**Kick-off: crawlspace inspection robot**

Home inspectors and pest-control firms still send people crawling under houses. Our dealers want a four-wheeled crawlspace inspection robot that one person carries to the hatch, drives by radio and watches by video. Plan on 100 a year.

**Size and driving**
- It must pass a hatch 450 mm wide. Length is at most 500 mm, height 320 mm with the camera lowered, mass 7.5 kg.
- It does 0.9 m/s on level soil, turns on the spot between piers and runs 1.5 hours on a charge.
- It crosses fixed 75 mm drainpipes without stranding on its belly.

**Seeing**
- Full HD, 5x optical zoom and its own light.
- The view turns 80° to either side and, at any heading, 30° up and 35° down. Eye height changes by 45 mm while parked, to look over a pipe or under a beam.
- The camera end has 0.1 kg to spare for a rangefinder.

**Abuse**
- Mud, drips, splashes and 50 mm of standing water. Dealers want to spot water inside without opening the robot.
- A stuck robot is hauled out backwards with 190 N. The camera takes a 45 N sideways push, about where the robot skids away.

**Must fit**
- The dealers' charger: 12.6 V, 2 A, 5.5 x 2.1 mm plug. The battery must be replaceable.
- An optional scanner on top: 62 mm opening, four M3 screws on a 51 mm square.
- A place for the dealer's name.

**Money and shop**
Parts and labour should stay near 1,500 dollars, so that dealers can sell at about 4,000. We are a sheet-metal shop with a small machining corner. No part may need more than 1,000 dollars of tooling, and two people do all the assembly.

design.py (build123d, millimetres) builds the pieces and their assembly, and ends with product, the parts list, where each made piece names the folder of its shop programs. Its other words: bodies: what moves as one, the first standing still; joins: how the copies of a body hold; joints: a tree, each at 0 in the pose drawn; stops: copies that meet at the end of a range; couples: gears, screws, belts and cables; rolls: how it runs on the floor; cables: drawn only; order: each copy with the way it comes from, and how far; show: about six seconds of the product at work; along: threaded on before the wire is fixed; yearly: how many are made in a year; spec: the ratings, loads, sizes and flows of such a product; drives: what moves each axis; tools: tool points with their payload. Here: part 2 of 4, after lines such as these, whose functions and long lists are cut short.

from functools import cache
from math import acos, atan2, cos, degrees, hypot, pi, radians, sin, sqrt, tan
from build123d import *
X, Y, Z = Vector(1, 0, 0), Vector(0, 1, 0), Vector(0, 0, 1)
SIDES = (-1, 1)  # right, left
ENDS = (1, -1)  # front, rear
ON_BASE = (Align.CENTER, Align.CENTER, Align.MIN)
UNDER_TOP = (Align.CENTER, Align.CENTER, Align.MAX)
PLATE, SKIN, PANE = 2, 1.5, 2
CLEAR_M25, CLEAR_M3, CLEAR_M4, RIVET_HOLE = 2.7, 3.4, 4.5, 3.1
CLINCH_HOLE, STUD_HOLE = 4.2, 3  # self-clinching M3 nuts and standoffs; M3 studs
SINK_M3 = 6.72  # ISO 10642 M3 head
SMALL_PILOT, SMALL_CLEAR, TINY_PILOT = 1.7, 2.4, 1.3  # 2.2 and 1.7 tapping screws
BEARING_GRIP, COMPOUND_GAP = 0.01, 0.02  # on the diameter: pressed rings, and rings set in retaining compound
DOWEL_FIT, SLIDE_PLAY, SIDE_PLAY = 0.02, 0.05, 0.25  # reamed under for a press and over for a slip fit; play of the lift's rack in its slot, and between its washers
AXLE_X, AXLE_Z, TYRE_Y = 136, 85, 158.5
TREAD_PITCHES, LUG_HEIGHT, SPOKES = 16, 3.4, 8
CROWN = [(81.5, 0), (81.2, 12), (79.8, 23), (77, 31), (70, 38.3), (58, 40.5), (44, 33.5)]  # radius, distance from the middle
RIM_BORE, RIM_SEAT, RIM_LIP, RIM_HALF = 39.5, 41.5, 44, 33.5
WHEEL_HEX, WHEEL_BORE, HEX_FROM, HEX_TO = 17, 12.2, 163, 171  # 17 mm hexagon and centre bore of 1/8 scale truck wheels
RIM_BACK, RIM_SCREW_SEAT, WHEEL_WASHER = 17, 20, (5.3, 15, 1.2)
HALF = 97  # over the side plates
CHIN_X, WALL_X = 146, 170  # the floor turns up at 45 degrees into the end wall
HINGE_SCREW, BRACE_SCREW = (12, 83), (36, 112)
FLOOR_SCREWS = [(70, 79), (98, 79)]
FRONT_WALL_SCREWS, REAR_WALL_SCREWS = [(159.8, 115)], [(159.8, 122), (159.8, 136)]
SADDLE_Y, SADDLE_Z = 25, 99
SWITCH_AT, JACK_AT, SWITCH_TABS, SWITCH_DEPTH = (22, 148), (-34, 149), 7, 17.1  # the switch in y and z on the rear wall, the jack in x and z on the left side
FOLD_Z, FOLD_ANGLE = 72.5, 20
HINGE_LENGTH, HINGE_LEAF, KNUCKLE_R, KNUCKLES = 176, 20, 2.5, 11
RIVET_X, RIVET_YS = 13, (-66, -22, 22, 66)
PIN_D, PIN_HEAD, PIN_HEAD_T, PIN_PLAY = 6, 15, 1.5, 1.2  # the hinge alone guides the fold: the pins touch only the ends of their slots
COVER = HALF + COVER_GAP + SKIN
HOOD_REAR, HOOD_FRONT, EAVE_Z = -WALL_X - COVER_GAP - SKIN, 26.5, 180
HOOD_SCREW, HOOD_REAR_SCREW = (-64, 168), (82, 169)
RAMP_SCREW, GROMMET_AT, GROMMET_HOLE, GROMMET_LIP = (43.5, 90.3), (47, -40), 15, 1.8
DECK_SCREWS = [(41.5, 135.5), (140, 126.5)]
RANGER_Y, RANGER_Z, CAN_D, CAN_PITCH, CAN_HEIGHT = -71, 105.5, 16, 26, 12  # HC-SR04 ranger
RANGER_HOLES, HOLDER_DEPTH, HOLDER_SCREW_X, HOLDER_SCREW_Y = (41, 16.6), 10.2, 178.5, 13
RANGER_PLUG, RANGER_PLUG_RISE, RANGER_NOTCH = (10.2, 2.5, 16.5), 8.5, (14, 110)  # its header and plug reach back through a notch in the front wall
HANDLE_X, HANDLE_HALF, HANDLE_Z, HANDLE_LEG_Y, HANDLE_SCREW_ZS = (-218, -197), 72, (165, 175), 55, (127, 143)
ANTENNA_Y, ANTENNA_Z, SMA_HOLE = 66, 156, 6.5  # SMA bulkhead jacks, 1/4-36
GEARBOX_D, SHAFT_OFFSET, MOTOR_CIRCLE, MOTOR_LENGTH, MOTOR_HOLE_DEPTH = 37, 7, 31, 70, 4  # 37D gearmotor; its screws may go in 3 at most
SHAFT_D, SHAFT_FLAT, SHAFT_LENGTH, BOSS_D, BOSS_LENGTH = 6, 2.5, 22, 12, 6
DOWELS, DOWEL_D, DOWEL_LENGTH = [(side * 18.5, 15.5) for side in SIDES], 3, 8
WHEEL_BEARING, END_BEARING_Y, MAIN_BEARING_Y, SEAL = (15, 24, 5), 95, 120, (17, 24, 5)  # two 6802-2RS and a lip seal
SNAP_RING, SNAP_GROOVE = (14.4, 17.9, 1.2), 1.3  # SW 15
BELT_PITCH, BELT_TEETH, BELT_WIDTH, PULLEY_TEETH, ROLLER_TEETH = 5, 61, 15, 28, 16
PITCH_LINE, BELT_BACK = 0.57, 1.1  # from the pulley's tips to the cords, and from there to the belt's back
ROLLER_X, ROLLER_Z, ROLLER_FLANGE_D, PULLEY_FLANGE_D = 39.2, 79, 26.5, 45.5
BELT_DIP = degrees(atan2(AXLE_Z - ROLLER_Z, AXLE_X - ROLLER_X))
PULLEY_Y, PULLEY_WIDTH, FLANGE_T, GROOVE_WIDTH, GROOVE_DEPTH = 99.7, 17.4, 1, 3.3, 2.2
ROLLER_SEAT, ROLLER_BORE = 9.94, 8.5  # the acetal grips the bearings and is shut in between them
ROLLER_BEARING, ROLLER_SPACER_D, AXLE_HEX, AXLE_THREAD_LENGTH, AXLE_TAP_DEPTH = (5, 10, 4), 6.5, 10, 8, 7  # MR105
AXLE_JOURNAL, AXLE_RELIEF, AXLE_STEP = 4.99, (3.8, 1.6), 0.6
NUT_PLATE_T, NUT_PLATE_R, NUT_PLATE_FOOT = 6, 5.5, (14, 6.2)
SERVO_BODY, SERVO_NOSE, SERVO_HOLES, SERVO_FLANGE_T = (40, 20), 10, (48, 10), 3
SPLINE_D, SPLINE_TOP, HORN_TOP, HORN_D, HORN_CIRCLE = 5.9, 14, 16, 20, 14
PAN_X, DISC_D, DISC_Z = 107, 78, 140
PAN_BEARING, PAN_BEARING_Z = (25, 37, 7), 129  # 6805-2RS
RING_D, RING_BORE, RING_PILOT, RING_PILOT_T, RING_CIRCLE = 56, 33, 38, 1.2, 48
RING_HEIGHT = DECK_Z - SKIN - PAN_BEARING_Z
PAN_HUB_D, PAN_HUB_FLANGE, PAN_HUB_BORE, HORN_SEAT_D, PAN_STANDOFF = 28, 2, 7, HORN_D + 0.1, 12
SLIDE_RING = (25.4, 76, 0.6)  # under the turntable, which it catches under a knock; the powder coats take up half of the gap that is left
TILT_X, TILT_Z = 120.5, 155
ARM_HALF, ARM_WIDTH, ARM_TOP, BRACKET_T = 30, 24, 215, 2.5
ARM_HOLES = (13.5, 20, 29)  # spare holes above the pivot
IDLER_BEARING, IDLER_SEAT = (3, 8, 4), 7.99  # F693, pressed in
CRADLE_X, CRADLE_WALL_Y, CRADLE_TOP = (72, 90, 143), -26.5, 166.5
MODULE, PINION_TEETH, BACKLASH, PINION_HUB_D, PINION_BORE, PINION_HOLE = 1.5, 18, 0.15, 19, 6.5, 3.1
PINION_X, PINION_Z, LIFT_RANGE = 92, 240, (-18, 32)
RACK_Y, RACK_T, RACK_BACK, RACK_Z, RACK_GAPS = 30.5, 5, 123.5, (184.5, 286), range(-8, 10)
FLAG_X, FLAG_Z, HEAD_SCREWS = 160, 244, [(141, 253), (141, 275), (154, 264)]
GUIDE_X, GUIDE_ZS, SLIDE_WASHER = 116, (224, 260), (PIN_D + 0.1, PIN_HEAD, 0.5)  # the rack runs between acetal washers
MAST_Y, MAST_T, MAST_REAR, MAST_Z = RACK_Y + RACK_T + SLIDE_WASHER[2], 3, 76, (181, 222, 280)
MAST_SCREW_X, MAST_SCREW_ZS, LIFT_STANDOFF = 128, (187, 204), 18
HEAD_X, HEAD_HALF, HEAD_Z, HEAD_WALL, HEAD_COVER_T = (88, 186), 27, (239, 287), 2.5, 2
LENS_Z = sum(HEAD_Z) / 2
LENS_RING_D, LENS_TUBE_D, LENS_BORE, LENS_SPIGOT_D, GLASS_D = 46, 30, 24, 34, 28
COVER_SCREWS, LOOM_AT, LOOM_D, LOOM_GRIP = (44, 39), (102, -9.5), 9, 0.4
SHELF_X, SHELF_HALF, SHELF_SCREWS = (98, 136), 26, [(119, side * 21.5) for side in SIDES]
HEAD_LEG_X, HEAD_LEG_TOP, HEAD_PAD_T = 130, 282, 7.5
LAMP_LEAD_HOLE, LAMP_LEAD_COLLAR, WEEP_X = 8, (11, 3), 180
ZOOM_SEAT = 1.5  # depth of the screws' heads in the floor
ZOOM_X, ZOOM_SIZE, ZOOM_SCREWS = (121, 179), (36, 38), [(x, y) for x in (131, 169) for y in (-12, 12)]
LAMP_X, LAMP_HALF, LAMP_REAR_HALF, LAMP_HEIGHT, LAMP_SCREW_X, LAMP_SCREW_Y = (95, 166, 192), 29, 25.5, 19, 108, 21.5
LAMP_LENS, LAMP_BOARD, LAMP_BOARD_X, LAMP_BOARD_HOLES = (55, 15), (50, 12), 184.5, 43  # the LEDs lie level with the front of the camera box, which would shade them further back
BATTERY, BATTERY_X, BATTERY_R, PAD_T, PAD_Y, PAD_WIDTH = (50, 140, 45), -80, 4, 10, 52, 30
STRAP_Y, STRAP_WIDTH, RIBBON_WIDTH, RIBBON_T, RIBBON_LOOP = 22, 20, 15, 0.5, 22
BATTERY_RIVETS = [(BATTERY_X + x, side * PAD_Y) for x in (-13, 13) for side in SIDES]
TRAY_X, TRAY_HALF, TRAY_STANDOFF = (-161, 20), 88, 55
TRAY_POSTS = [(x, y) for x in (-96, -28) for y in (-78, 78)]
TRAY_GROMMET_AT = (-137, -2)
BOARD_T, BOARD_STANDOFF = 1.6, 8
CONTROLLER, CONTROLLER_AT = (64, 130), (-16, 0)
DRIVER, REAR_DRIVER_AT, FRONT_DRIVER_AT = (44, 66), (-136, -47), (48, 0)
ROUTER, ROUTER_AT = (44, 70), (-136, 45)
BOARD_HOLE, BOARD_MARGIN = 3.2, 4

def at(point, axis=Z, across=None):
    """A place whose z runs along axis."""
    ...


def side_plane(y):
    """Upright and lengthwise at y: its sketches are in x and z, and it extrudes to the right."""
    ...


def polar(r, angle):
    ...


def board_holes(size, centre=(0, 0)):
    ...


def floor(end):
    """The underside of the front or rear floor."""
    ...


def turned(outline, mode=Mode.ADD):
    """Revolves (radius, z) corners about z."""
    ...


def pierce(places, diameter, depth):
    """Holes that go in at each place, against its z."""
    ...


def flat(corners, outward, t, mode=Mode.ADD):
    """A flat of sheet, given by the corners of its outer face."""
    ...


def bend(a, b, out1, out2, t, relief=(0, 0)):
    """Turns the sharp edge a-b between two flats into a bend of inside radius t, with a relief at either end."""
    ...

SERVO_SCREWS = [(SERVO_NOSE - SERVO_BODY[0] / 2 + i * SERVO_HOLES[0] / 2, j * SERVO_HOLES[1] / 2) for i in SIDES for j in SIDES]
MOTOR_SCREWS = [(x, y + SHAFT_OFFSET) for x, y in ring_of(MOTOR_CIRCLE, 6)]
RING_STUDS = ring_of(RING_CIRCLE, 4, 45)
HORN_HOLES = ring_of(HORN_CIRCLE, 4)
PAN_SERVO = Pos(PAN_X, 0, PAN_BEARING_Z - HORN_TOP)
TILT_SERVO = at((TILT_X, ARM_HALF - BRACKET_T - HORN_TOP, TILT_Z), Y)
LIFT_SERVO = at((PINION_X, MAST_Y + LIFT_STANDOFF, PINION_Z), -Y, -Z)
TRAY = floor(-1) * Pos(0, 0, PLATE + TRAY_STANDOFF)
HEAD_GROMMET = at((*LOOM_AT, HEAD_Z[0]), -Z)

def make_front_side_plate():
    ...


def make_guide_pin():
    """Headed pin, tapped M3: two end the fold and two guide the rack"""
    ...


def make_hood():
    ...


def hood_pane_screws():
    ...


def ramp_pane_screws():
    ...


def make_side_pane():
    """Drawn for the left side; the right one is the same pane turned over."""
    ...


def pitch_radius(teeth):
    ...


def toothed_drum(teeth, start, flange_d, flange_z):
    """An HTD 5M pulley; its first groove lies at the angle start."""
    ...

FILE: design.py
def make_belly_roller():
    """Its flange is outboard: with the drive pulley's it guides the belt both ways."""
    seat, width = ROLLER_SEAT / 2, ROLLER_BEARING[2]
    with BuildPart() as roller:
        add(toothed_drum(ROLLER_TEETH, 180 / ROLLER_TEETH, ROLLER_FLANGE_D, PULLEY_WIDTH - FLANGE_T))
        pierce([(0, 0, PULLEY_WIDTH)], ROLLER_BORE, PULLEY_WIDTH)
        for face, way in ((0, 1), (PULLEY_WIDTH, -1)):
            turned([(0, face), (seat + 0.3, face), (seat, face + way * 0.3), (seat, face + way * width), (0, face + way * width)], Mode.SUBTRACT)
    return roller.part


AXLE_SEAT = PULLEY_Y - HALF
AXLE_TOP = AXLE_SEAT + PULLEY_WIDTH - 0.1
SPACER_SIZE = (5.1, ROLLER_SPACER_D + 0.3, PULLEY_WIDTH - 2 * ROLLER_BEARING[2])


def make_roller_axle():
    """z = 0 on the side plate; M5 inward, a hexagon for a thin spanner, tapped M3 at the outer end"""
    journal, neck, collar, tip = AXLE_JOURNAL / 2, AXLE_RELIEF[0] / 2, AXLE_SEAT - AXLE_STEP, -AXLE_THREAD_LENGTH
    with BuildPart() as axle:
        with BuildSketch():
            RegularPolygon(AXLE_HEX / 2, 6, major_radius=False)
        extrude(amount=collar)
        turned([(0, tip), (neck, tip), (2.5, tip + 2.5 - neck), (2.5, -AXLE_RELIEF[1]), (neck, -AXLE_RELIEF[1]), (neck, 0), (0, 0)])
        turned([(0, collar), (ROLLER_SPACER_D / 2, collar), (ROLLER_SPACER_D / 2, AXLE_SEAT), (journal, AXLE_SEAT), (journal, AXLE_TOP - 0.3), (journal - 0.3, AXLE_TOP), (0, AXLE_TOP)])
        pierce([(0, 0, AXLE_TOP)], 3, AXLE_TAP_DEPTH)
    return axle.part


def make_nut_plate():
    """The roller axle's nut. Its foot meets the floor, so that the belt is tensioned from outside"""
    width, drop = NUT_PLATE_FOOT
    with BuildPart() as plate:
        with BuildSketch() as outline:
            Polygon((-width / 2, -drop), (width / 2, -drop), (NUT_PLATE_R, NUT_PLATE_R), (-NUT_PLATE_R, NUT_PLATE_R), align=None)
            fillet(outline.vertices().group_by(Axis.Y)[-1], 4.5)
            fillet(outline.vertices().group_by(Axis.Y)[0], 1)
        extrude(amount=NUT_PLATE_T)
        Hole(2.5)  # M5
    return plate.part


def make_roller_spacer():
    """Between the inner rings of a roller's bearings"""
    with BuildPart() as spacer:
        add(tube(*SPACER_SIZE))
    return spacer.part


# ---------------------------------------------------------------- pan, arm and lift


def make_pan_ring():
    """Seat of the pan bearing, piloted in the deck; z = 0 on the clamp ring"""
    seat, depth, top = (PAN_BEARING[1] - BEARING_GRIP) / 2, PAN_BEARING[2], RING_HEIGHT
    with BuildPart() as ring:
        turned([(seat + 0.4, 0), (RING_D / 2 - 0.4, 0), (RING_D / 2, 0.4), (RING_D / 2, top), (RING_PILOT / 2, top), (RING_PILOT / 2, top + RING_PILOT_T - 0.3), (RING_PILOT / 2 - 0.3, top + RING_PILOT_T),
                (RING_BORE / 2, top + RING_PILOT_T), (RING_BORE / 2, depth), (seat, depth), (seat, 0.4)])
        pierce([(x, y, top) for x, y in RING_STUDS], CLEAR_M3, top)
    return ring.part


def make_clamp_ring():
    """Clamps the pan bearing's outer race"""
    with BuildPart() as ring:
        add(tube(RING_BORE, RING_D, PLATE))
        pierce([(x, y, PLATE) for x, y in RING_STUDS], CLEAR_M3, PLATE)
    return ring.part


PAN_HUB_TOP = DISC_Z - PAN_BEARING_Z


def pan_hub_outline():
    """(radius, z) from the turntable down."""
    journal, lead, width = (PAN_BEARING[0] + BEARING_GRIP) / 2, PAN_BEARING[0] / 2 - 0.1, PAN_BEARING[2]
    return [(lead - 0.3, PAN_HUB_TOP), (lead, PAN_HUB_TOP - 0.3), (lead, width + 0.5), (journal, width), (journal, 0), (PAN_HUB_D / 2, 0), (PAN_HUB_D / 2, -PAN_HUB_FLANGE)]


def make_pan_hub():
    """Between the pan servo's horn and the turntable. Its flange under the bearing and the slide ring on the deck take the mast's moment off the servo"""
    with BuildPart() as hub:
        turned([(PAN_HUB_BORE / 2, PAN_HUB_TOP), *pan_hub_outline(), (PAN_HUB_BORE / 2, -PAN_HUB_FLANGE)])
        pierce([at((0, 0, -PAN_HUB_FLANGE), -Z)], HORN_SEAT_D, PAN_HUB_FLANGE)  # centres the horn
        pierce([(x, y, PAN_HUB_TOP) for x, y in HORN_HOLES], CLEAR_M3, PAN_HUB_TOP)
    return hub.part


def make_slide_ring():
    """Between deck and turntable"""
    with BuildPart() as ring:
        add(tube(*SLIDE_RING))
    return ring.part


def make_pan_servo_plate():
    """Hangs on four posts under the deck; of steel, and tapped for the servo"""
    middle = SERVO_NOSE - SERVO_BODY[0] / 2
    with BuildPart() as plate:
        with BuildSketch():
            with Locations((middle + 1.5, 0)):
                RectangleRounded(62, 45, 5)
            with Locations((middle, 0)):
                RectangleRounded(SERVO_BODY[0] + 0.6, SERVO_BODY[1] + 0.6, 1, mode=Mode.SUBTRACT)
            with Locations(*RING_STUDS):
                Circle(CLEAR_M3 / 2, mode=Mode.SUBTRACT)
            with Locations(*SERVO_SCREWS):
                Circle(1.5, mode=Mode.SUBTRACT)  # M3
        extrude(amount=PLATE)
    return plate.part


def make_turntable():
    with BuildPart() as disc:
        add(tube(PAN_HUB_BORE, DISC_D, PLATE))
        pierce([(x, y, PLATE) for x, y in HORN_HOLES], CLEAR_M3, PLATE)
    return disc.part


def cradle_holes():
    return [TILT_SERVO * Pos(x, y, -SERVO_FLANGE_T) for x, y in SERVO_SCREWS]


def make_servo_cradle():
    """Of steel: the two tabs that hold the tilt servo take any side push on the head."""
    (rear, wall_rear, front), low, wall_y = CRADLE_X, DISC_Z + PLATE, CRADLE_WALL_Y
    tab_y, wall_front = TILT_SERVO.position.Y - SERVO_FLANGE_T, TILT_X + 10
    body_rear, body_front = TILT_X + SERVO_NOSE - SERVO_BODY[0] - 0.3, TILT_X + SERVO_NOSE + 0.3
    base = [(rear, tab_y - 12), (wall_rear, wall_y + 6), (wall_rear, wall_y), (wall_front, wall_y), (wall_front, wall_y + 6), (front, tab_y - 12), (front, tab_y),
            (body_front, tab_y), (body_front - 2, tab_y), (body_front - 2, tab_y + 5), (body_rear + 2, tab_y + 5), (body_rear + 2, tab_y), (rear, tab_y)]
    with BuildPart() as cradle:
        flat([(x, y, low) for x, y in base], -Z, BRACKET_T)
        for x0, x1, y, out, relief in ((wall_rear, wall_front, wall_y, -Y, (0, 0)), (rear, body_rear, tab_y, Y, (0, 2)), (body_front, front, tab_y, Y, (2, 0))):
            flat([(x0, y, low), (x1, y, low), (x1, y, CRADLE_TOP - 2), (x1 - 2, y, CRADLE_TOP), (x0 + 2, y, CRADLE_TOP), (x0, y, CRADLE_TOP - 2)], out, BRACKET_T)
            bend((x0, y, low), (x1, y, low), -Z, out, BRACKET_T, relief)
        pierce([at((TILT_X, wall_y, TILT_Z), -Y)], CLINCH_HOLE, BRACKET_T)
        pierce([at((TILT_X - 19 + x, wall_y, TILT_Z + z), -Y) for x, z in ((0, 0), (-6, 0), (6, 0), (0, 6))], 3, BRACKET_T)
        pierce(cradle_holes(), 3, BRACKET_T)  # M3
        with Locations(*[(PAN_X + x, y, low + BRACKET_T) for x, y in HORN_HOLES]):
            CounterSinkHole(CLEAR_M3 / 2, SINK_M3 / 2, BRACKET_T, 90)
    return cradle.part


def make_arm_bracket():
    rear, front = TILT_X - ARM_WIDTH / 2, TILT_X + ARM_WIDTH / 2
    with BuildPart() as arm:
        flat([(rear, -ARM_HALF, ARM_TOP), (front, -ARM_HALF, ARM_TOP), (front, ARM_HALF, ARM_TOP), (rear, ARM_HALF, ARM_TOP)], Z, BRACKET_T)
        for side in SIDES:
            with BuildSketch(side_plane(side * ARM_HALF)):
                with Locations((TILT_X, TILT_Z)):
                    Circle(ARM_WIDTH / 2)
                    Rectangle(ARM_WIDTH, ARM_TOP - TILT_Z, align=(Align.CENTER, Align.MIN))
                    Circle(IDLER_SEAT / 2 if side < 0 else 3.25, mode=Mode.SUBTRACT)
                    with Locations(*HORN_HOLES):
                        Circle(1.4 if side < 0 else 1.6, mode=Mode.SUBTRACT)
                    with Locations(*[(0, z) for z in ARM_HOLES]):
                        Circle(1.2, mode=Mode.SUBTRACT)
            extrude(amount=side * BRACKET_T)
            bend((rear, side * ARM_HALF, ARM_TOP), (front, side * ARM_HALF, ARM_TOP), Z, Y * side, BRACKET_T)
        pierce([at((MAST_SCREW_X, ARM_HALF, z), Y) for z in MAST_SCREW_ZS], CLINCH_HOLE, BRACKET_T)
    return arm.part


def lift_standoffs():
    return [LIFT_SERVO * Pos(x, y, LIFT_STANDOFF) for x, y in SERVO_SCREWS]


def make_mast_plate():
    """Flat, in x and z of the robot; carries the lift servo and the rack's guide pins."""
    rear, front, (low, step, top) = TILT_X - ARM_WIDTH / 2, TILT_X + ARM_WIDTH / 2, MAST_Z
    with BuildPart() as plate:
        with BuildSketch() as outline:
            Polygon((rear, low), (front, low), (front, top), (MAST_REAR, top), (MAST_REAR, step - 2), (rear, step - 2), align=None)
            fillet(outline.vertices(), 4)
            with Locations((PINION_X, PINION_Z)):
                Circle(HORN_D / 2 + 0.6, mode=Mode.SUBTRACT)
            with Locations(*[(p.position.X, p.position.Z) for p in lift_standoffs()]):
                Circle(STUD_HOLE / 2, mode=Mode.SUBTRACT)
            with Locations(*[(GUIDE_X, z) for z in GUIDE_ZS], *[(MAST_SCREW_X, z) for z in MAST_SCREW_ZS]):
                Circle(CLEAR_M3 / 2, mode=Mode.SUBTRACT)
        extrude(amount=MAST_T)
    return plate.part


def make_mast_spacer():
    """Sets the mast plate off the arm, so that the rack runs between them"""
    rear, front = RACK_BACK + 0.8, TILT_X + ARM_WIDTH / 2
    low, high = MAST_Z[0], MAST_SCREW_ZS[1] + MAST_SCREW_ZS[0] - MAST_Z[0]
    with BuildPart() as spacer:
        with BuildSketch():
            with Locations(((rear + front) / 2, (low + high) / 2)):
                RectangleRounded(front - rear, high - low, 2)
            with Locations(*[(MAST_SCREW_X, z) for z in MAST_SCREW_ZS]):
                Circle(CLEAR_M3 / 2, mode=Mode.SUBTRACT)
        extrude(amount=MAST_Y - ARM_HALF)
    return spacer.part


RACK_PITCH_X = PINION_X + MODULE * PINION_TEETH / 2
RACK_SLOT = (GUIDE_ZS[0] - LIFT_RANGE[1], GUIDE_ZS[1] - LIFT_RANGE[0])


def rack_blank(slot_width=PIN_D + SLIDE_PLAY):
    """Flat, in x and z of the robot; the ends of the slot stop the lift."""
    tips, (low, top), (slot_low, slot_high) = RACK_PITCH_X - MODULE, RACK_Z, RACK_SLOT
    with BuildSketch() as blank:
        Polygon((tips, low), (RACK_BACK, low), (RACK_BACK, FLAG_Z), (FLAG_X, FLAG_Z), (FLAG_X, top), (tips, top), align=None)
        fillet(blank.vertices(), 3)
        with Locations((GUIDE_X, (slot_low + slot_high) / 2)):
            SlotCenterToCenter(slot_high - slot_low, slot_width, rotation=90, mode=Mode.SUBTRACT)
    return blank.sketch


def make_rack():
    flank = tan(radians(20))
    half = lambda depth: pi * MODULE / 4 + BACKLASH / 2 - depth * flank
    with BuildPart() as rack:
        extrude(rack_blank(), RACK_T, dir=Z)
        with BuildSketch():
            with Locations(*[(RACK_PITCH_X, PINION_Z + k * pi * MODULE) for k in RACK_GAPS]):
                Polygon((-MODULE, -half(-MODULE)), (1.25 * MODULE, -half(1.25 * MODULE)), (1.25 * MODULE, half(1.25 * MODULE)), (-MODULE, half(-MODULE)), align=None)
        extrude(amount=RACK_T, mode=Mode.SUBTRACT)
        pierce([(x, z, RACK_T) for x, z in HEAD_SCREWS], CLEAR_M3, RACK_T)
    return rack.part


def involute_outline(teeth):
    """A spur gear with a tooth on +x."""
    pitch = MODULE * teeth / 2
    base, root, tip = pitch * cos(radians(20)), pitch - 1.25 * MODULE, pitch + MODULE
    involute = lambda r: tan(acos(base / r)) - acos(base / r)
    half = lambda r: degrees((pi * MODULE / 2 - BACKLASH) / (2 * pitch) + involute(pitch) - involute(r))
    radii = [base + (tip - base) * k / 4 for k in range(5)]
    with BuildSketch() as gear:
        with BuildLine():
            for k in range(teeth):
                middle = 360 * k / teeth
                for way in SIDES:
                    Line(polar(root, middle + way * half(base)), polar(base, middle + way * half(base)))
                    Spline(*[polar(r, middle + way * half(r)) for r in radii])
                RadiusArc(polar(tip, middle - half(tip)), polar(tip, middle + half(tip)), -tip)
                RadiusArc(polar(root, middle + half(base)), polar(root, middle + 360 / teeth - half(base)), -root)
        make_face()
    return gear.sketch


PINION_LENGTH = MAST_Y + LIFT_STANDOFF - HORN_TOP - RACK_Y


def make_pinion():
    with BuildPart() as pinion:
        extrude(involute_outline(PINION_TEETH), RACK_T, dir=Z)
        Cylinder(PINION_HUB_D / 2, PINION_LENGTH, align=ON_BASE)
        pierce([(0, 0, PINION_LENGTH)], PINION_BORE, PINION_LENGTH)
        pierce([(x, y, PINION_LENGTH) for x, y in HORN_HOLES], PINION_HOLE, PINION_LENGTH)
    return pinion.part


# ---------------------------------------------------------------- head


def cover_screws(x):
    return [at((x, i * COVER_SCREWS[0] / 2, LENS_Z + j * COVER_SCREWS[1] / 2), -X) for i in SIDES for j in SIDES]

def make_camera_box():
    (rear, front), (low, top) = (HEAD_X[0] + HEAD_COVER_T, HEAD_X[1]), HEAD_Z
    back = Plane((rear, 0, LENS_Z), Y, X)
    with BuildPart() as box:
        with BuildSketch(back):
            RectangleRounded(2 * HEAD_HALF, top - low, 1)
        extrude(amount=front - rear)
        fillet(box.edges().group_by(Axis.X)[-1], 0.8)
        with BuildSketch(back):
            Rectangle(2 * (HEAD_HALF - HEAD_WALL), top - low - 2 * HEAD_WALL)
        extrude(amount=front - rear - HEAD_WALL, mode=Mode.SUBTRACT)
        with BuildSketch(back):
            with GridLocations(*COVER_SCREWS, 2, 2):
                RectangleRounded(6.4, 6.4, 2.5)  # bosses for the cover's screws
        extrude(amount=11)
        for y in {y for _, y in ZOOM_SCREWS}:
            with Locations((sum(ZOOM_X) / 2, y, low + 1)):
                Box(ZOOM_X[1] - ZOOM_X[0], 7, LENS_Z - ZOOM_SIZE[1] / 2 - low - 1, align=ON_BASE)  # rails under the zoom block
        with Locations(*[(LAMP_SCREW_X, side * (LAMP_SCREW_Y + 0.3), top - 1) for side in SIDES], *[at((x, y + 0.3 * side, low + 1), -Z) for side, (x, y) in zip(SIDES, SHELF_SCREWS)]):
            Box(6, 6.4, 8, align=UNDER_TOP)  # bosses for the screws of lamp and bracket
        with BuildSketch(side_plane(RACK_Y - PLATE)):
            with Locations((147.5, HEAD_SCREWS[2][1])):
                RectangleRounded(23, 32, 4)  # pad for the bracket
        extrude(amount=HEAD_PAD_T)
        with Locations((LAMP_SCREW_X, 0, top)):
            Cylinder(LAMP_LEAD_COLLAR[0] / 2, LAMP_LEAD_COLLAR[1], align=ON_BASE)  # keeps water from the lamp's lead
        pierce([at((x, RACK_Y - PLATE, z), Y) for x, z in HEAD_SCREWS], 4, HEAD_PAD_T - 1.5)  # M3 heat-set inserts
        pierce(cover_screws(rear), SMALL_PILOT, 9)
        pierce([(LAMP_SCREW_X, side * LAMP_SCREW_Y, top) for side in SIDES] + [at((x, y, low), -Z) for x, y in SHELF_SCREWS], SMALL_PILOT, 7.5)
        pierce([at((x, y, low), -Z) for x, y in ZOOM_SCREWS], CLEAR_M25, 8)
        pierce([at((x, y, low), -Z) for x, y in ZOOM_SCREWS], 5.2, ZOOM_SEAT)
        pierce([at((front, 0, LENS_Z), X)], LENS_SPIGOT_D + 0.3, HEAD_WALL)
        pierce([HEAD_GROMMET], GROMMET_HOLE, HEAD_WALL)  # the loom's plugs pass it one by one
        pierce([(LAMP_SCREW_X, 0, top + LAMP_LEAD_COLLAR[1])], LAMP_LEAD_HOLE, HEAD_WALL + LAMP_LEAD_COLLAR[1])  # and the lamp's plug this one
        pierce([at((WEEP_X, 0, low), -Z)], 2, HEAD_WALL)  # drains and vents the box
    return box.part


def make_head_bracket():
    """A shelf under the camera box, whose leg is screwed between box and rack."""
    (rear, front), low, (loom_x, loom_y) = SHELF_X, HEAD_Z[0] - PLATE, LOOM_AT
    with BuildPart() as bracket:
        with BuildSketch(Plane.XY.offset(low)) as shelf:
            Polygon((rear, -SHELF_HALF), (front, -SHELF_HALF), (front, 0), (FLAG_X, SHELF_HALF - 4), (FLAG_X, RACK_Y), (HEAD_LEG_X, RACK_Y), (HEAD_LEG_X, SHELF_HALF), (rear, SHELF_HALF), align=None)
            fillet(shelf.vertices().filter_by_position(Axis.Y, -SHELF_HALF, 0) + shelf.vertices().sort_by_distance((rear, SHELF_HALF, 0))[:1], 2)
            with Locations(((rear + loom_x) / 2 - 2, loom_y)):
                SlotCenterToCenter(loom_x - rear + 4, GROMMET_HOLE + 6, mode=Mode.SUBTRACT)  # clears the loom's grommet
            with Locations(*SHELF_SCREWS):
                Circle(SMALL_CLEAR / 2, mode=Mode.SUBTRACT)
        extrude(amount=PLATE)
        with BuildSketch(side_plane(RACK_Y)) as leg:
            Polygon((HEAD_LEG_X, low), (FLAG_X, low), (FLAG_X, HEAD_LEG_TOP), (HEAD_LEG_X, HEAD_LEG_TOP), align=None)
            fillet(leg.vertices().group_by(Axis.Y)[-1], 3)
            with Locations(*HEAD_SCREWS):
                Circle(CLEAR_M3 / 2, mode=Mode.SUBTRACT)
        extrude(amount=PLATE)
        bend((HEAD_LEG_X, RACK_Y, low), (FLAG_X, RACK_Y, low), -Z, Y, PLATE)
    return bracket.part


def make_camera_cover():
    """Closes the back of the box"""
    width, height = 2 * HEAD_HALF, HEAD_Z[1] - HEAD_Z[0]
    with BuildPart() as cover:
        with BuildSketch():
            RectangleRounded(width, height, 1)
        extrude(amount=HEAD_COVER_T)
        with BuildSketch(Plane.XY.offset(HEAD_COVER_T)):
            Rectangle(width - 2 * HEAD_WALL - 0.5, COVER_SCREWS[1] - 7.5)
            Rectangle(COVER_SCREWS[0] - 7.5, height - 2 * HEAD_WALL - 0.5)
        extrude(amount=1.2)
        with Locations((0, 0, HEAD_COVER_T)):
            with GridLocations(*COVER_SCREWS, 2, 2):
                Hole(SMALL_CLEAR / 2)
    return cover.part


def make_lens_hood():
    """z = 0 on the front of the box."""
    ring, barrel, bore, spigot, glass = (d / 2 for d in (LENS_RING_D, LENS_TUBE_D, LENS_BORE, LENS_SPIGOT_D, GLASS_D + 0.2))
    with BuildPart() as hood:
        turned([(glass, -HEAD_WALL), (spigot - 0.5, -HEAD_WALL), (spigot, 0.5 - HEAD_WALL), (spigot, 0), (ring, 0), (ring, 2.5), (ring - 2.5, 5.5), (ring - 4, 5.5), (ring - 4.5, 4.5), (barrel, 4.5),
                (barrel, 9.4), (barrel - 0.6, 10), (bore + 0.6, 10), (bore, 9.4), (bore, 1), (glass, 1)])
    return hood.part


def lamp_board_screws(x):
    return [at((x, side * LAMP_BOARD_HOLES / 2, HEAD_Z[1] + LAMP_HEIGHT / 2), X) for side in SIDES]


def make_lamp_housing():
    (rear, step, front), low = LAMP_X, HEAD_Z[1]
    middle = low + LAMP_HEIGHT / 2
    with BuildPart() as lamp:
        with Locations(((rear + step) / 2, 0, low)):
            Box(step - rear, 2 * LAMP_REAR_HALF, LAMP_HEIGHT - 0.5, align=ON_BASE)
        fillet(lamp.edges().filter_by(Axis.Y).group_by(Axis.X)[0].sort_by(Axis.Z)[-1], 5)
        with BuildSketch(Plane((step, 0, middle), Y, X)):
            RectangleRounded(2 * LAMP_HALF, LAMP_HEIGHT, 1.5)
        extrude(amount=front - step)
        with BuildSketch(Plane((front, 0, middle), Y, X)):
            Rectangle(LAMP_LENS[0] + 0.3, LAMP_LENS[1] + 0.3)
        extrude(amount=-PANE, mode=Mode.SUBTRACT)
        with BuildSketch(Plane((front, 0, middle), Y, X)):
            Rectangle(LAMP_BOARD[0] + 1, LAMP_BOARD[1] + 1)
        extrude(amount=LAMP_BOARD_X - front, mode=Mode.SUBTRACT)
        with Locations(((step + LAMP_BOARD_X) / 2, 0, middle)):
            Box(LAMP_BOARD_X - step, LAMP_BOARD_HOLES - 7, LAMP_BOARD[1] + 1, mode=Mode.SUBTRACT)  # room for the lead
        with Locations(((rear + step) / 2 + 2, 0, low)):
            Box(step - rear - 2, LAMP_BOARD_HOLES - 7, LAMP_HEIGHT - 3, align=ON_BASE, mode=Mode.SUBTRACT)
        pierce(lamp_board_screws(LAMP_BOARD_X), SMALL_PILOT, 7)
        with Locations(*[(LAMP_SCREW_X, side * LAMP_SCREW_Y, low + LAMP_HEIGHT) for side in SIDES]):
            CounterBoreHole(SMALL_CLEAR / 2, 2.6, LAMP_HEIGHT - 3.5, LAMP_HEIGHT)
    return lamp.part


def make_lamp_lens():
    with BuildPart() as lens:
        with BuildSketch():
            RectangleRounded(*LAMP_LENS, 0.5)
        extrude(amount=PANE)
    return lens.part


# ---------------------------------------------------------------- battery bay and boards

CRADLE_HALF = (BATTERY[0] / 2 + 1 + SKIN, BATTERY[1] / 2 + 0.5 + SKIN)
STRAP_T, STRAP_Z, STRAP_SLOT, CRADLE_HEIGHT = 1.2, 9, 3, 24


def make_battery_cradle():
    (a, b), height = CRADLE_HALF, CRADLE_HEIGHT
    with BuildPart() as cradle:
        flat([(-a, -b, 0), (a, -b, 0), (a, b, 0), (-a, b, 0)], -Z, SKIN)
        for side in SIDES:
            flat([(side * a, y, z) for y, z in ((3.5 - b, 0), (b - 3.5, 0), (b - 3.5, height), (3.5 - b, height))], X * side, SKIN)
            flat([(x, side * b, z) for x, z in ((3.5 - a, 0), (a - 3.5, 0), (a - 3.5, height), (3.5 - a, height))], Y * side, SKIN)
        for side in SIDES:
            bend((side * a, 3.5 - b, 0), (side * a, b - 3.5, 0), -Z, X * side, SKIN, (3.5, 3.5))
            bend((3.5 - a, side * b, 0), (a - 3.5, side * b, 0), -Z, Y * side, SKIN, (3.5, 3.5))
        with BuildSketch(Plane.YZ):
            with Locations(*[(side * STRAP_Y, STRAP_Z) for side in SIDES]):
                SlotOverall(STRAP_WIDTH + 4, STRAP_SLOT)
        extrude(amount=a, both=True, mode=Mode.SUBTRACT)
        pierce([(x - BATTERY_X, y, SKIN) for x, y in BATTERY_RIVETS], RIVET_HOLE, SKIN)
    return cradle.part


def make_battery_pad():
    with BuildPart() as pad:
        with BuildSketch():
            RectangleRounded(BATTERY[0] - 4, PAD_WIDTH, 4)
            with Locations(*{(x - BATTERY_X, 0) for x, _ in BATTERY_RIVETS}):
                Circle(4, mode=Mode.SUBTRACT)
        extrude(amount=PAD_T)
    return pad.part


def tray_standoffs():
    return board_holes(CONTROLLER, CONTROLLER_AT) + board_holes(DRIVER, REAR_DRIVER_AT) + board_holes(ROUTER, ROUTER_AT)


def make_electronics_tray():
    """The battery's straps are opened, and it is lifted out by its ribbon, through the opening."""
    (rear, front), rim = TRAY_X, 9
    with BuildPart() as tray:
        flat([(rear, -TRAY_HALF, 0), (front, -TRAY_HALF, 0), (front, TRAY_HALF, 0), (rear, TRAY_HALF, 0)], -Z, SKIN)
        for side in SIDES:
            y = side * TRAY_HALF
            flat([(rear, y, 0), (front, y, 0), (front, y, rim - 2), (front - 2, y, rim), (rear + 2, y, rim), (rear, y, rim - 2)], Y * side, SKIN)
            bend((rear, y, 0), (front, y, 0), -Z, Y * side, SKIN)
        with BuildSketch():
            with Locations((BATTERY_X, 0)):
                RectangleRounded(BATTERY[0] + 9, BATTERY[1] + 4, 3)
            with Locations(TRAY_GROMMET_AT):
                Circle(GROMMET_HOLE / 2)
        extrude(amount=SKIN, mode=Mode.SUBTRACT)
        pierce([(x, y, SKIN) for x, y in TRAY_POSTS], CLEAR_M3, SKIN)
        pierce([(x, y, SKIN) for x, y in tray_standoffs()], CLINCH_HOLE, SKIN)
    return tray.part


def bare_board(size, holes, hole_d):
    with BuildPart() as board:
        Box(*size, BOARD_T, align=ON_BASE)
        pierce([(x, y, BOARD_T) for x, y in holes], hole_d, BOARD_T)
    return board.part


def make_controller_board():
    return bare_board(CONTROLLER, board_holes(CONTROLLER), BOARD_HOLE)


def make_driver_board():
    return bare_board(DRIVER, board_holes(DRIVER), BOARD_HOLE)


def make_lamp_board():
    return bare_board(LAMP_BOARD, [(side * LAMP_BOARD_HOLES / 2, 0) for side in SIDES], SMALL_CLEAR)


# ---------------------------------------------------------------- bought units


def tube(bore, outside, length):
    with BuildPart() as part:
        turned([(bore / 2, 0), (outside / 2, 0), (outside / 2, length), (bore / 2, length)])
    return part.part


def both_halves(half):
    return [(r, -s) for r, s in half[:0:-1]] + half


TYRE_INSIDE = both_halves([(79, 0), (78.7, 12), (77.4, 22.4), (74.8, 29.8), (68.8, 36), (58, 38), (47, 31.5)])


def make_tyre():
    """z along the axle. Each pitch has, on each half, a slanted bar, two studs, a shoulder lug and a sidewall pad"""
    bead = [(RIM_LIP, RIM_HALF - 2), (RIM_SEAT, RIM_HALF - 2), (RIM_SEAT, 27)]
    # angle in the pitch, radius and place on the carcass, its lean there, slant, length, width, height
    lugs = [(0, 81.2, 7.6, 1.5, 30, 22.5, 6.8, LUG_HEIGHT), (-10.5, 81.1, 11.5, 3, 20, 5, 5.5, LUG_HEIGHT), (-7.5, 79.3, 24.5, 14, -30, 6.5, 6, LUG_HEIGHT), (-9.5, 72.5, 36.4, 50, 20, 6.5, 6.5, 2)]
    shoulder = [(77, 27.5), (80.6, 29.5), (78, 35), (72, 39.6), (63, 40.9), (61, 39.3), (70, 36.8)]
    with BuildPart() as tyre:
        with BuildSketch(Plane.XZ):
            with BuildLine():
                Spline(*both_halves(CROWN))
                Spline(*TYRE_INSIDE)
                for side in SIDES:
                    Polyline(*[(r, side * s) for r, s in (CROWN[-1], *bead, TYRE_INSIDE[-1])])
            make_face()
        revolve(axis=Axis.Z)
        tread = []
        for side in SIDES:
            lug = Solid.make_loft([Wire.make_polygon([(r, way * (1.5 + (r - 60) / 8) + (r - 70) / 4, side * s) for r, s in shoulder]) for way in SIDES], True)
            pitch = [Rot(0, 0, 1.5) * lug]
            for angle, r, s, lean, slant, length, width, height in lugs:
                block = Solid.make_wedge(length + 0.6, height + 1.6, width + 0.6, 0.4, 0.4, length + 0.2, width + 0.2).moved(Pos(-length / 2 - 0.3, -1.6, -width / 2 - 0.3))
                pitch.append(Rot(0, 0, angle) * Pos(r, 0, side * s) * Rot(0, -side * lean, 0) * Rot(-side * slant, 0, 0) * Plane((0, 0, 0), Z, Y).location * block)
            tread += [Rot(0, 0, (k + (1 - side) / 4) * 360 / TREAD_PITCHES) * block for k in range(TREAD_PITCHES) for block in pitch]
        add(tread)
    return tyre.part


def make_rim():
    face = [(RIM_BORE, 28), (24, 25), (11.5, 22.5)]
    with BuildPart() as rim:
        turned([(WHEEL_BORE / 2, RIM_BACK), (21, RIM_BACK), (RIM_BORE, 21), *face, (11, 23.5), (8.2, 23.5), (7.8, RIM_SCREW_SEAT), (WHEEL_BORE / 2, RIM_SCREW_SEAT)])
        with BuildSketch(Plane.XY.offset(RIM_BACK), mode=Mode.PRIVATE) as window:
            with BuildLine():
                for side in SIDES:
                    ThreePointArc((13.8, side * 2.2), (26, side * 7), (38.2, side * 8))
                ThreePointArc((13.8, -2.2), (12.6, 0), (13.8, 2.2))
                ThreePointArc((38.2, -8), (39, 0), (38.2, 8))
            make_face()
        extrude([Rot(0, 0, 360 * k / SPOKES) * Pos(0, 0, RIM_BACK) * window.sketch_local.face() for k in range(SPOKES)], 15, dir=Z, mode=Mode.SUBTRACT)
        with Locations(*[Rot(0, 0, 360 * (k + 0.5) / SPOKES) * Pos(26, 0, 25.4) * Rot(0, -11, 0) for k in range(SPOKES)]):
            Box(24, 1.4, 1.8, mode=Mode.SUBTRACT)  # a groove down each spoke
        barrel = [(RIM_SEAT, RIM_HALF - 2), (RIM_LIP, RIM_HALF - 2), (RIM_LIP, RIM_HALF), (RIM_BORE + 1, RIM_HALF), (RIM_BORE, RIM_HALF - 1.5)]
        turned(barrel + [(r, -s) for r, s in barrel[::-1]])
    return rim.part


def make_rim_centre():
    """The wheel's bolted-in hexagon socket; its eight screws show between the spokes."""
    socket_from, socket_to = HEX_FROM - TYRE_Y, HEX_TO - TYRE_Y
    with BuildPart() as centre:
        turned([(WHEEL_BORE / 2, socket_from), (12.5, socket_from), (12.5, socket_to), (20.5, socket_to + 1.5), (20.5, RIM_BACK), (WHEEL_BORE / 2, RIM_BACK)])
        with BuildSketch(Plane.XY.offset(socket_from)):
            RegularPolygon(WHEEL_HEX / 2, 6, major_radius=False)
        extrude(amount=socket_to - socket_from, mode=Mode.SUBTRACT)
        with BuildSketch(Plane.XY.offset(RIM_BACK)):
            with PolarLocations(17, SPOKES):
                Circle(2.5)
                RegularPolygon(1.2, 6, mode=Mode.SUBTRACT)
        extrude(amount=3)
    return centre.part


def make_gearmotor():
    """z = 0 on the gearbox's face, the shaft on the axis."""
    with BuildPart() as motor:
        with Locations((0, SHAFT_OFFSET, 0)):
            Cylinder(GEARBOX_D / 2, 24, align=UNDER_TOP)
            Cylinder(17.2, MOTOR_LENGTH - 15, align=UNDER_TOP)
            Cylinder(16.5, MOTOR_LENGTH, align=UNDER_TOP)  # encoder cap
        Cylinder(BOSS_D / 2, BOSS_LENGTH, align=ON_BASE)
        pierce([(0, 0, BOSS_LENGTH)], SHAFT_D + 0.05, BOSS_LENGTH + 8)
        pierce([(x, y, 0) for x, y in MOTOR_SCREWS], 3, MOTOR_HOLE_DEPTH)
    return motor.part


def make_gearmotor_shaft():
    with BuildPart() as shaft:
        turned([(0, -8), (SHAFT_D / 2 - 0.01, -8), (SHAFT_D / 2 - 0.01, SHAFT_LENGTH - 0.4), (SHAFT_D / 2 - 0.4, SHAFT_LENGTH), (0, SHAFT_LENGTH)])
        with Locations((0, SHAFT_FLAT + 1, BOSS_LENGTH + 0.5)):
            Box(SHAFT_D, 2, SHAFT_LENGTH, align=ON_BASE, mode=Mode.SUBTRACT)
    return shaft.part


def make_belt():
    """The drive pulley at the origin, the roller along +x, y upward."""
    span = hypot(AXLE_X - ROLLER_X, AXLE_Z - ROLLER_Z)
    large, small = pitch_radius(PULLEY_TEETH), pitch_radius(ROLLER_TEETH)

    def loop(out):
        angle = degrees(acos((large - small) / span))
        a, b = polar(large + out, angle), polar(small + out, angle)
        far, near = (span + b[0], b[1], 0), (a[0], a[1], 0)
        mirrored = lambda p: (p[0], -p[1], 0)
        return Wire([Edge.make_three_point_arc(near, (-large - out, 0, 0), mirrored(near)), Edge.make_line(mirrored(near), mirrored(far)),
                     Edge.make_three_point_arc(mirrored(far), (span + small + out, 0, 0), far), Edge.make_line(far, near)])

    cords = loop(0)
    first = (cords.order_edges()[0].length / 2 + large * radians(BELT_DIP)) / cords.length
    with BuildPart() as belt:
        with BuildSketch():
            add(Face(loop(BELT_BACK), [loop(-PITCH_LINE)]))
            for k in range(BELT_TEETH):
                u = (first + k / BELT_TEETH) % 1
                along = cords.tangent_at(u)
                with Locations(cords.position_at(u) + Z.cross(along) * 0.9):
                    SlotOverall(3.3, 2.6, rotation=degrees(atan2(along.Y, along.X)) + 90)
        extrude(amount=BELT_WIDTH / 2, both=True)
    return belt.part


def bearing_inner(size):
    bore, outside, width = size
    return tube(bore, bore + 0.32 * (outside - bore), width)


def bearing_outer(size, flange=0):
    """With its seals, which stand back from the faces."""
    bore, outside, width = size
    inner, race = (bore + 0.32 * (outside - bore)) / 2 + 0.05, (outside - 0.32 * (outside - bore)) / 2
    with BuildPart() as ring:
        turned([(inner, 0.3), (race, 0.3), (race, 0), (outside / 2, 0), (outside / 2, width), (race, width), (race, width - 0.3), (inner, width - 0.3)])
        if flange:
            add(tube(outside, flange, 1).moved(Pos(0, 0, width - 1)))
    return ring.part


def make_lip_seal():
    lip, outside, width = SEAL[0] / 2 - 0.1, SEAL[1] / 2, SEAL[2]
    with BuildPart() as seal:
        turned([(outside, 0), (outside, width), (lip + 0.6, width), (lip, 2), (lip + 0.8, 1.5), (lip + 1.6, width - 1), (outside - 1.2, width - 1), (outside - 1.2, 0)])
    return seal.part


def make_snap_ring():
    with BuildPart() as ring:
        add(tube(*SNAP_RING))
        with Locations((0, SNAP_RING[1] / 2, 0)):
            Box(2, SNAP_RING[1] / 2, SNAP_RING[2], align=ON_BASE, mode=Mode.SUBTRACT)
    return ring.part


def make_dowel():
    """ISO 2338."""
    r = DOWEL_D / 2
    with BuildPart() as dowel:
        turned([(0, 0), (r - 0.3, 0), (r, 0.3), (r, DOWEL_LENGTH - 0.3), (r - 0.3, DOWEL_LENGTH), (0, DOWEL_LENGTH)])
    return dowel.part


def spline():
    return Face(Wire.make_polygon([(*polar(SPLINE_D / 2 - 0.25 * (k % 2), 7.2 * k), 0) for k in range(50)]))


def make_servo():
    middle = SERVO_NOSE - SERVO_BODY[0] / 2
    with BuildPart() as servo:
        with BuildSketch(Plane.XY.offset(-30)):
            with Locations((middle, 0)):
                RectangleRounded(*SERVO_BODY, 1.5)
        extrude(amount=37)
        with BuildSketch():
            with Locations((middle, 0)):
                RectangleRounded(54.5, SERVO_BODY[1] - 1.5, 1.5)
            with Locations(*SERVO_SCREWS):
                Circle(2, mode=Mode.SUBTRACT)
        extrude(amount=-SERVO_FLANGE_T)
        Cylinder(6.5, 10, align=ON_BASE)
        with Locations((-11, 0, 0)):
            Cylinder(4.5, 8.5, align=ON_BASE)
        pierce([(0, 0, 10)], SPLINE_D + 0.05, 8)
    return servo.part


def make_servo_output():
    with BuildPart() as output:
        with Locations((0, 0, 2)):
            Cylinder(SPLINE_D / 2, 8.5, align=ON_BASE)
        extrude(spline().moved(Pos(0, 0, 10.5)), SPLINE_TOP - 10.5, dir=Z)
        pierce([(0, 0, SPLINE_TOP)], 3, 6)
    return output.part


def make_servo_horn():
    with BuildPart() as horn:
        turned([(1.6, 11), (4.5, 11), (4.5, HORN_TOP - 2.5), (HORN_D / 2, HORN_TOP - 2.5), (HORN_D / 2, HORN_TOP), (1.6, HORN_TOP)])
        extrude(spline().moved(Pos(0, 0, SPLINE_TOP)), 4, dir=-Z, mode=Mode.SUBTRACT)
        pierce([(x, y, HORN_TOP) for x, y in HORN_HOLES], 3, 2.5)
    return horn.part


def hinge_leaf(end):
    """About the fold axis; the rear leaf carries the pin."""
    step, pin = HINGE_LENGTH / KNUCKLES, 1.25
    knuckles = [at((0, (k - KNUCKLES // 2) * step, FOLD_Z), Y) for k in range(KNUCKLES)]
    mine, others = knuckles[end > 0 :: 2], knuckles[end < 0 :: 2]
    with BuildPart() as leaf:
        with Locations(floor(end) * Pos(end * HINGE_LEAF / 2, 0, PLATE)):
            Box(HINGE_LEAF, HINGE_LENGTH, 1, align=ON_BASE)
        with Locations(*others):
            Cylinder(KNUCKLE_R + 0.8, step + 0.1, mode=Mode.SUBTRACT)
        with Locations(*mine):
            Cylinder(KNUCKLE_R, step - 0.1)
        with Locations(at((0, 0, FOLD_Z), Y)):
            Cylinder(pin + 0.03 * (end > 0), HINGE_LENGTH, mode=Mode.SUBTRACT if end > 0 else Mode.ADD)
        pierce([floor(end) * Pos(end * RIVET_X, y, PLATE + 1) for y in RIVET_YS], RIVET_HOLE, 1)
    return leaf.part


def make_battery():
    with BuildPart() as pack:
        Box(*BATTERY, align=ON_BASE)
        fillet(pack.edges().filter_by(Axis.Y), BATTERY_R)
    return pack.part


def band(half, thickness, width, rounding=0):
    """A closed band about y, given by the corners of one half of its inside."""
    with BuildPart() as loop:
        with BuildSketch(Plane.XZ) as section:
            Polygon(*half, *[(-x, z) for x, z in half[::-1]], align=None)
            if rounding:
                fillet(section.vertices(), rounding)
            inside = section.face()
            offset(amount=thickness)
            add(inside, mode=Mode.SUBTRACT)
        extrude(amount=width / 2, both=True)
    return loop.part


def make_battery_strap():
    """Runs under the pack through both of the cradle's slots, up outside its walls, and closes on top; z = 0 under the cradle."""
    a, b, top = CRADLE_HALF[0], BATTERY[0] / 2, SKIN + PAD_T + BATTERY[2]
    return band([(a, STRAP_Z + STRAP_SLOT / 2), (a, CRADLE_HEIGHT), (b, top - 2), (b - 3, top)], STRAP_T, STRAP_WIDTH)


def make_pull_ribbon():
    """Stuck round the pack, with a loop on top for a finger."""
    b, top = BATTERY[0] / 2, BATTERY[2]
    return band([(b, 0), (b, top), (10, top + RIBBON_LOOP)], RIBBON_T, RIBBON_WIDTH, BATTERY_R)


def make_router():
    with BuildPart() as router:
        add(bare_board(ROUTER, board_holes(ROUTER), BOARD_HOLE))
        with Locations((-4, 6, BOARD_T)):
            Box(26, 34, 4, align=ON_BASE)  # radio, under its shield
        with Locations((11, -20, BOARD_T)):
            Box(21, 16, 13.5, align=ON_BASE)  # network socket
        with Locations((16, 15, BOARD_T)):
            Box(4.5, 10, 6, align=ON_BASE)  # supply and serial socket
    return router.part


def make_antenna_socket():
    """SMA bulkhead jack; z = 0 on the outside of the wall."""
    with BuildPart() as socket:
        with BuildSketch(Plane.XY.offset(-PLATE)):
            RegularPolygon(4, 6, major_radius=False)
        extrude(amount=-2)
        turned([(0, -9), (1.8, -9), (1.8, -PLATE), (3.175, -PLATE), (3.175, 8), (0, 8)])
    return socket.part


def make_antenna():
    with BuildPart() as antenna:
        turned([(3.175, 0), (4.2, 0), (4.2, 12), (3.7, 47), (2.8, 49.3), (0, 50), (0, 6), (3.175, 6)])
    return antenna.part


def make_rocker_switch():
    with BuildPart() as switch:
        Box(21, 15, 2, align=ON_BASE)
        Box(19, 12.7, 11, align=UNDER_TOP)
        with GridLocations(SWITCH_TABS, 1, 2, 1):
            Box(0.8, 4.8, SWITCH_DEPTH, align=UNDER_TOP)
        with BuildSketch(Plane.XZ):
            Polygon((-8.3, 2), (8.3, 2), (8.3, 5.1), (0, 3.1), (-8.3, 3.1), align=None)
            for side in SIDES:
                Polygon((side * 9.5, -PLATE), (side * 10.1, -PLATE), (side * 9.5, -7), align=None)  # catches
        extrude(amount=5, both=True)
    return switch.part


def make_charge_socket():
    with BuildPart() as socket:
        turned([(0, -13), (3.25, -13), (3.25, -8), (4, -8), (4, 0), (5, 0), (5, 2), (2.85, 2), (2.85, -7), (1, -7), (1, 0), (0, 0)])
    return socket.part


def make_ranger():
    """With its plug on, header uppermost; z = 0 on the front of its board, x across."""
    with BuildPart() as ranger:
        Box(45, 20, BOARD_T, align=UNDER_TOP)
        with GridLocations(CAN_PITCH, 1, 2, 1):
            Cylinder(CAN_D / 2, CAN_HEIGHT, align=ON_BASE)
        with BuildSketch():
            with Locations((0, -6.8)):
                SlotOverall(10, 3.8)  # crystal
        extrude(amount=3.5)
        with Locations((0, RANGER_PLUG_RISE, -BOARD_T)):
            Box(*RANGER_PLUG, align=UNDER_TOP)
        pierce([(side * CAN_PITCH / 2, 0, CAN_HEIGHT) for side in SIDES], CAN_D - 3, 1.2)
        pierce([(i * RANGER_HOLES[0] / 2, j * RANGER_HOLES[1] / 2, 0) for i in SIDES for j in SIDES], 2, BOARD_T)
    return ranger.part


def make_ranger_mesh():
    with BuildPart() as mesh:
        Cylinder((CAN_D - 3) / 2, 0.6, align=ON_BASE)
    return mesh.part


def make_zoom_block():
    rear, front = ZOOM_X
    with BuildPart() as block:
        with Locations(((rear + front) / 2, 0, LENS_Z)):
            Box(front - rear, *ZOOM_SIZE)
        chamfer(block.edges().filter_by(Axis.X), 2)
        with Locations(at((front, 0, LENS_Z), X)):
            Cylinder(12.5, 4, align=ON_BASE)
        pierce([at((front + 4, 0, LENS_Z), X)], 19, 1.5)
        pierce([at((x, y, LENS_Z - ZOOM_SIZE[1] / 2), -Z) for x, y in ZOOM_SCREWS], 2.5, 5)
    return block.part


def make_video_encoder():
    """On four posts behind the zoom block; z = 0 on the block."""
    with BuildPart() as board:
        with GridLocations(28, 28, 2, 2):
            Cylinder(2, 5, align=ON_BASE)
        with BuildSketch(Plane.XY.offset(5)):
            RectangleRounded(35, 35, 2)
        extrude(amount=BOARD_T)
        with Locations((0, -10, 5 + BOARD_T)):
            Box(16, 4, 3, align=ON_BASE)
    return board.part


def make_lens_glass():
    with BuildPart() as glass:
        Cylinder(GLASS_D / 2, 2, align=UNDER_TOP)
    return glass.part


def grommet(hole, wall, cable):
    """Slit on one side, so that it goes over a cable with its plugs on; z = 0 on the outside of the wall. The slit is drawn shut"""
    bore, neck, lip = cable / 2, hole / 2, hole / 2 + 2.5
    with BuildPart() as ring:
        turned([(bore, 3.5), (lip - 1.5, 3.5), (lip, 2), (lip, 0), (neck, 0), (neck, -wall), (lip - 1, -wall), (lip - 1.5, -wall - GROMMET_LIP), (bore, -wall - GROMMET_LIP)])
    return ring.part


def make_loom_tie():
    """Drawn tight round the loom behind a grommet, so that no pull reaches the plugs."""
    with BuildPart() as tie:
        add(tube(LOOM_D - LOOM_GRIP, LOOM_D + 2, 3.6))
        with Locations((-LOOM_D / 2 - 2.3, 0, 0)):
            Box(4, 4.5, 3.6, align=ON_BASE)
    return tie.part


def make_tie_base():
    with BuildPart() as base:
        Box(12.5, 12.5, 1.2, align=ON_BASE)
        Box(6, 6, 3.2, align=ON_BASE)
        with Locations((0, 0, 1.2)):
            Box(6, 3, 1.2, align=ON_BASE, mode=Mode.SUBTRACT)
    return base.part


def make_cable_saddle():
    with BuildPart() as saddle:
        Box(9, 16, 2, align=ON_BASE)
        with Locations((0, 7, 0)):
            Box(9, 4, 6, align=ON_BASE)
        with Locations((0, 7, 3)):
            Box(5, 4, 2, mode=Mode.SUBTRACT)
        pierce([(0, 0, 2)], CLEAR_M3, 2)
    return saddle.part


# ---------------------------------------------------------------- standard fasteners


def shank(d, length):
    return [(d / 2, -length + 0.12 * d), (0.38 * d, -length), (0, -length)]


def hex_socket(across, top, depth):
    extrude(Face(Wire.make_polygon([(*polar(across / sqrt(3), 60 * k), top) for k in range(6)])), depth, dir=-Z, mode=Mode.SUBTRACT)


@cache
def button_screw(d, length):
    """ISO 7380."""
    head, height, key = {2.5: (4.7, 1.4, 1.5), 3: (5.7, 1.65, 2), 4: (7.6, 2.2, 2.5), 5: (9.5, 2.75, 3)}[d]
    with BuildPart() as screw:
        with BuildSketch(Plane.XZ):
            with BuildLine():
                Polyline((head / 2, 0.15 * height), (head / 2, 0), (d / 2, 0), *shank(d, length), (0, height), (0.22 * head, height))
                RadiusArc((0.22 * head, height), (head / 2, 0.15 * height), 0.55 * head)
            make_face()
        revolve(axis=Axis.Z)
        hex_socket(key, height, 0.6 * height)
    return screw.part


@cache
def sunk_screw(length):
    """ISO 10642 M3."""
    with BuildPart() as screw:
        turned([(0, 0), (SINK_M3 / 2, 0), (1.5, 1.5 - SINK_M3 / 2), *shank(3, length)])
        hex_socket(2, 0, 1.1)
    return screw.part


@cache
def set_screw(d, length):
    """ISO 4026."""
    with BuildPart() as screw:
        turned([(0, 0), (d / 2, 0), *shank(d, length)])
        hex_socket(d / 2, 0, 0.4 * d)
    return screw.part


@cache
def tapping_screw(d, length):
    """Pan head."""
    head, height = {1.7: (3.2, 1.4), 2.2: (4.2, 1.8)}[d]
    with BuildPart() as screw:
        turned([(0, height), (head / 3, height), (head / 2, 0.55 * height), (head / 2, 0), (d / 2, 0), (d / 2, 0.8 * d - length), (0.09 * d, -length), (0, -length)])
        with Locations((0, 0, height), Pos(0, 0, height) * Rot(0, 0, 90)):
            Box(d, 0.23 * d, 0.9 * height, mode=Mode.SUBTRACT)
    return screw.part


@cache
def hex_nut(d, across, height, collar=0):
    """A nut or a tapped spacer; with a collar, a nylon-insert nut."""
    with BuildPart() as nut:
        with BuildSketch():
            RegularPolygon(across / 2, 6, major_radius=False)
        extrude(amount=height)
        if collar:
            Cylinder(0.46 * across, height + collar, align=ON_BASE)
        Hole(d / 2)
    return nut.part


def make_clinch_nut():
    with BuildPart() as nut:
        turned([(1.5, -0.9), (CLINCH_HOLE / 2, -0.9), (CLINCH_HOLE / 2, 0), (3.15, 0), (3.15, 1.5), (1.5, 1.5)])
    return nut.part


@cache
def stud(length):
    with BuildPart() as part:
        turned([(0, 0), (1.5, 0), (1.5, length - 0.36), (1.15, length), (0, length)])
    return part.part


def insert(d, length):
    with BuildPart() as part:
        turned([(d / 2, 0), (d / 2 + 0.5, 0), (d / 2 + 0.5, -length), (d / 2, -length)])
    return part.part


def solid_rivet(grip):
    with BuildPart() as rivet:
        turned([(0, 1.8), (1.6, 1.4), (2.6, 0), (1.5, 0), (1.5, -grip), (2.6, -grip), (1.6, -grip - 1.4), (0, -grip - 1.8)])
    return rivet.part


# ---------------------------------------------------------------- the robot

CORNERS = [(end, side) for end in ENDS for side in SIDES]  # front right, front left, rear right, rear left
CORNER_NAMES = ["front right", "front left", "rear right", "rear left"]


def on_side(x, y, z, side):
    """On the right or left side at the distance y: z outward, y up."""
    return at((x, side * y, z), Y * side, X * -side)


def inward(x, y, z, side):
    return at((x, side * y, z), Y * -side)


def axles(y, *place):
    return [on_side(end * AXLE_X, y, AXLE_Z, side) * spot for end, side in CORNERS for spot in place or [Pos()]]


def rollers(*ys):
    return [on_side(end * ROLLER_X, y, ROLLER_Z, side) for end, side in CORNERS for y in ys]


def upright(y):
    """For flat pieces drawn in x and z: from y to the right."""
    return side_plane(y).location


def spots(base, points, z=0, flip=False):
    return [base * Pos(x, y, z) * Rot(180 * flip, 0, 0) for x, y in points]


def side_screws(end):
    return [(end * x, z) for x, z in [*FLOOR_SCREWS, *([*FRONT_WALL_SCREWS, HINGE_SCREW] if end > 0 else REAR_WALL_SCREWS)]]

if __name__ == "__main__":
    m3 = lambda length: button_screw(3, length)
    lock_nut, clinch, pin, servo, output, horn = hex_nut(3, 5.5, 2.4, 1.6), make_clinch_nut(), make_guide_pin(), make_servo(), make_servo_output(), make_servo_horn()
    front_plate, side_pane, hood = make_front_side_plate(), make_side_pane(), make_hood()
    board_standoff = tube(3, CLINCH_HOLE, BOARD_STANDOFF)
    copies = lambda piece, places: [place * piece for place in places]

    servos = [PAN_SERVO, TILT_SERVO, LIFT_SERVO]
    belts = [at((end * AXLE_X, side * (PULLEY_Y + PULLEY_WIDTH / 2), AXLE_Z), Y * end, Vector(end * (ROLLER_X - AXLE_X), 0, ROLLER_Z - AXLE_Z)) for end, side in CORNERS]
    meshed_rollers = [place * Rot(0, 0, end * side * BELT_DIP * (PULLEY_TEETH / ROLLER_TEETH - 1)) for place, (end, side) in zip(rollers(PULLEY_Y), CORNERS)]
    roller_seats = rollers(PULLEY_Y, PULLEY_Y + PULLEY_WIDTH - ROLLER_BEARING[2])
    bay = floor(-1) * Pos(BATTERY_X, 0, PLATE)
    pan_axis = Pos(PAN_X, 0, PAN_BEARING_Z)
    idler = on_side(TILT_X, ARM_HALF + 1 - IDLER_BEARING[2], TILT_Z, -1)
    pinion = at((PINION_X, RACK_Y, PINION_Z), Y)
    lens = at((HEAD_X[1], 0, LENS_Z), X)
    aerials = [at((-WALL_X, side * ANTENNA_Y, ANTENNA_Z), -X) for side in SIDES]
    saddles = [at((WALL_X - PLATE, side * SADDLE_Y, SADDLE_Z), -X, Y * -1) for side in SIDES]
    pane_screws = hood_pane_screws() + ramp_pane_screws()
    handle_screws = [at((-WALL_X, side * HANDLE_LEG_Y, z), X) for side in SIDES for z in HANDLE_SCREW_ZS]
    hood_screws = [on_side(HOOD_SCREW[0], COVER, HOOD_SCREW[1], side) for side in SIDES] + [at((HOOD_REAR, side * HOOD_REAR_SCREW[0], HOOD_REAR_SCREW[1]), -X) for side in SIDES]
    deck_screws = [on_side(x, COVER, z, side) for side in SIDES for x, z in DECK_SCREWS]
    behind = lambda places, depth: [place * Pos(0, 0, -depth) * Rot(180, 0, 0) for place in places]
    board_posts = spots(floor(1), board_holes(DRIVER, FRONT_DRIVER_AT)) + spots(TRAY, tray_standoffs())
    chassis_screws = [on_side(x, HALF, z, side) for end, side in CORNERS for x, z in side_screws(end)]
    bulkhead_screws = [on_side(-x, HALF, z, side) for side in SIDES for x, z in (HINGE_SCREW, BRACE_SCREW)]
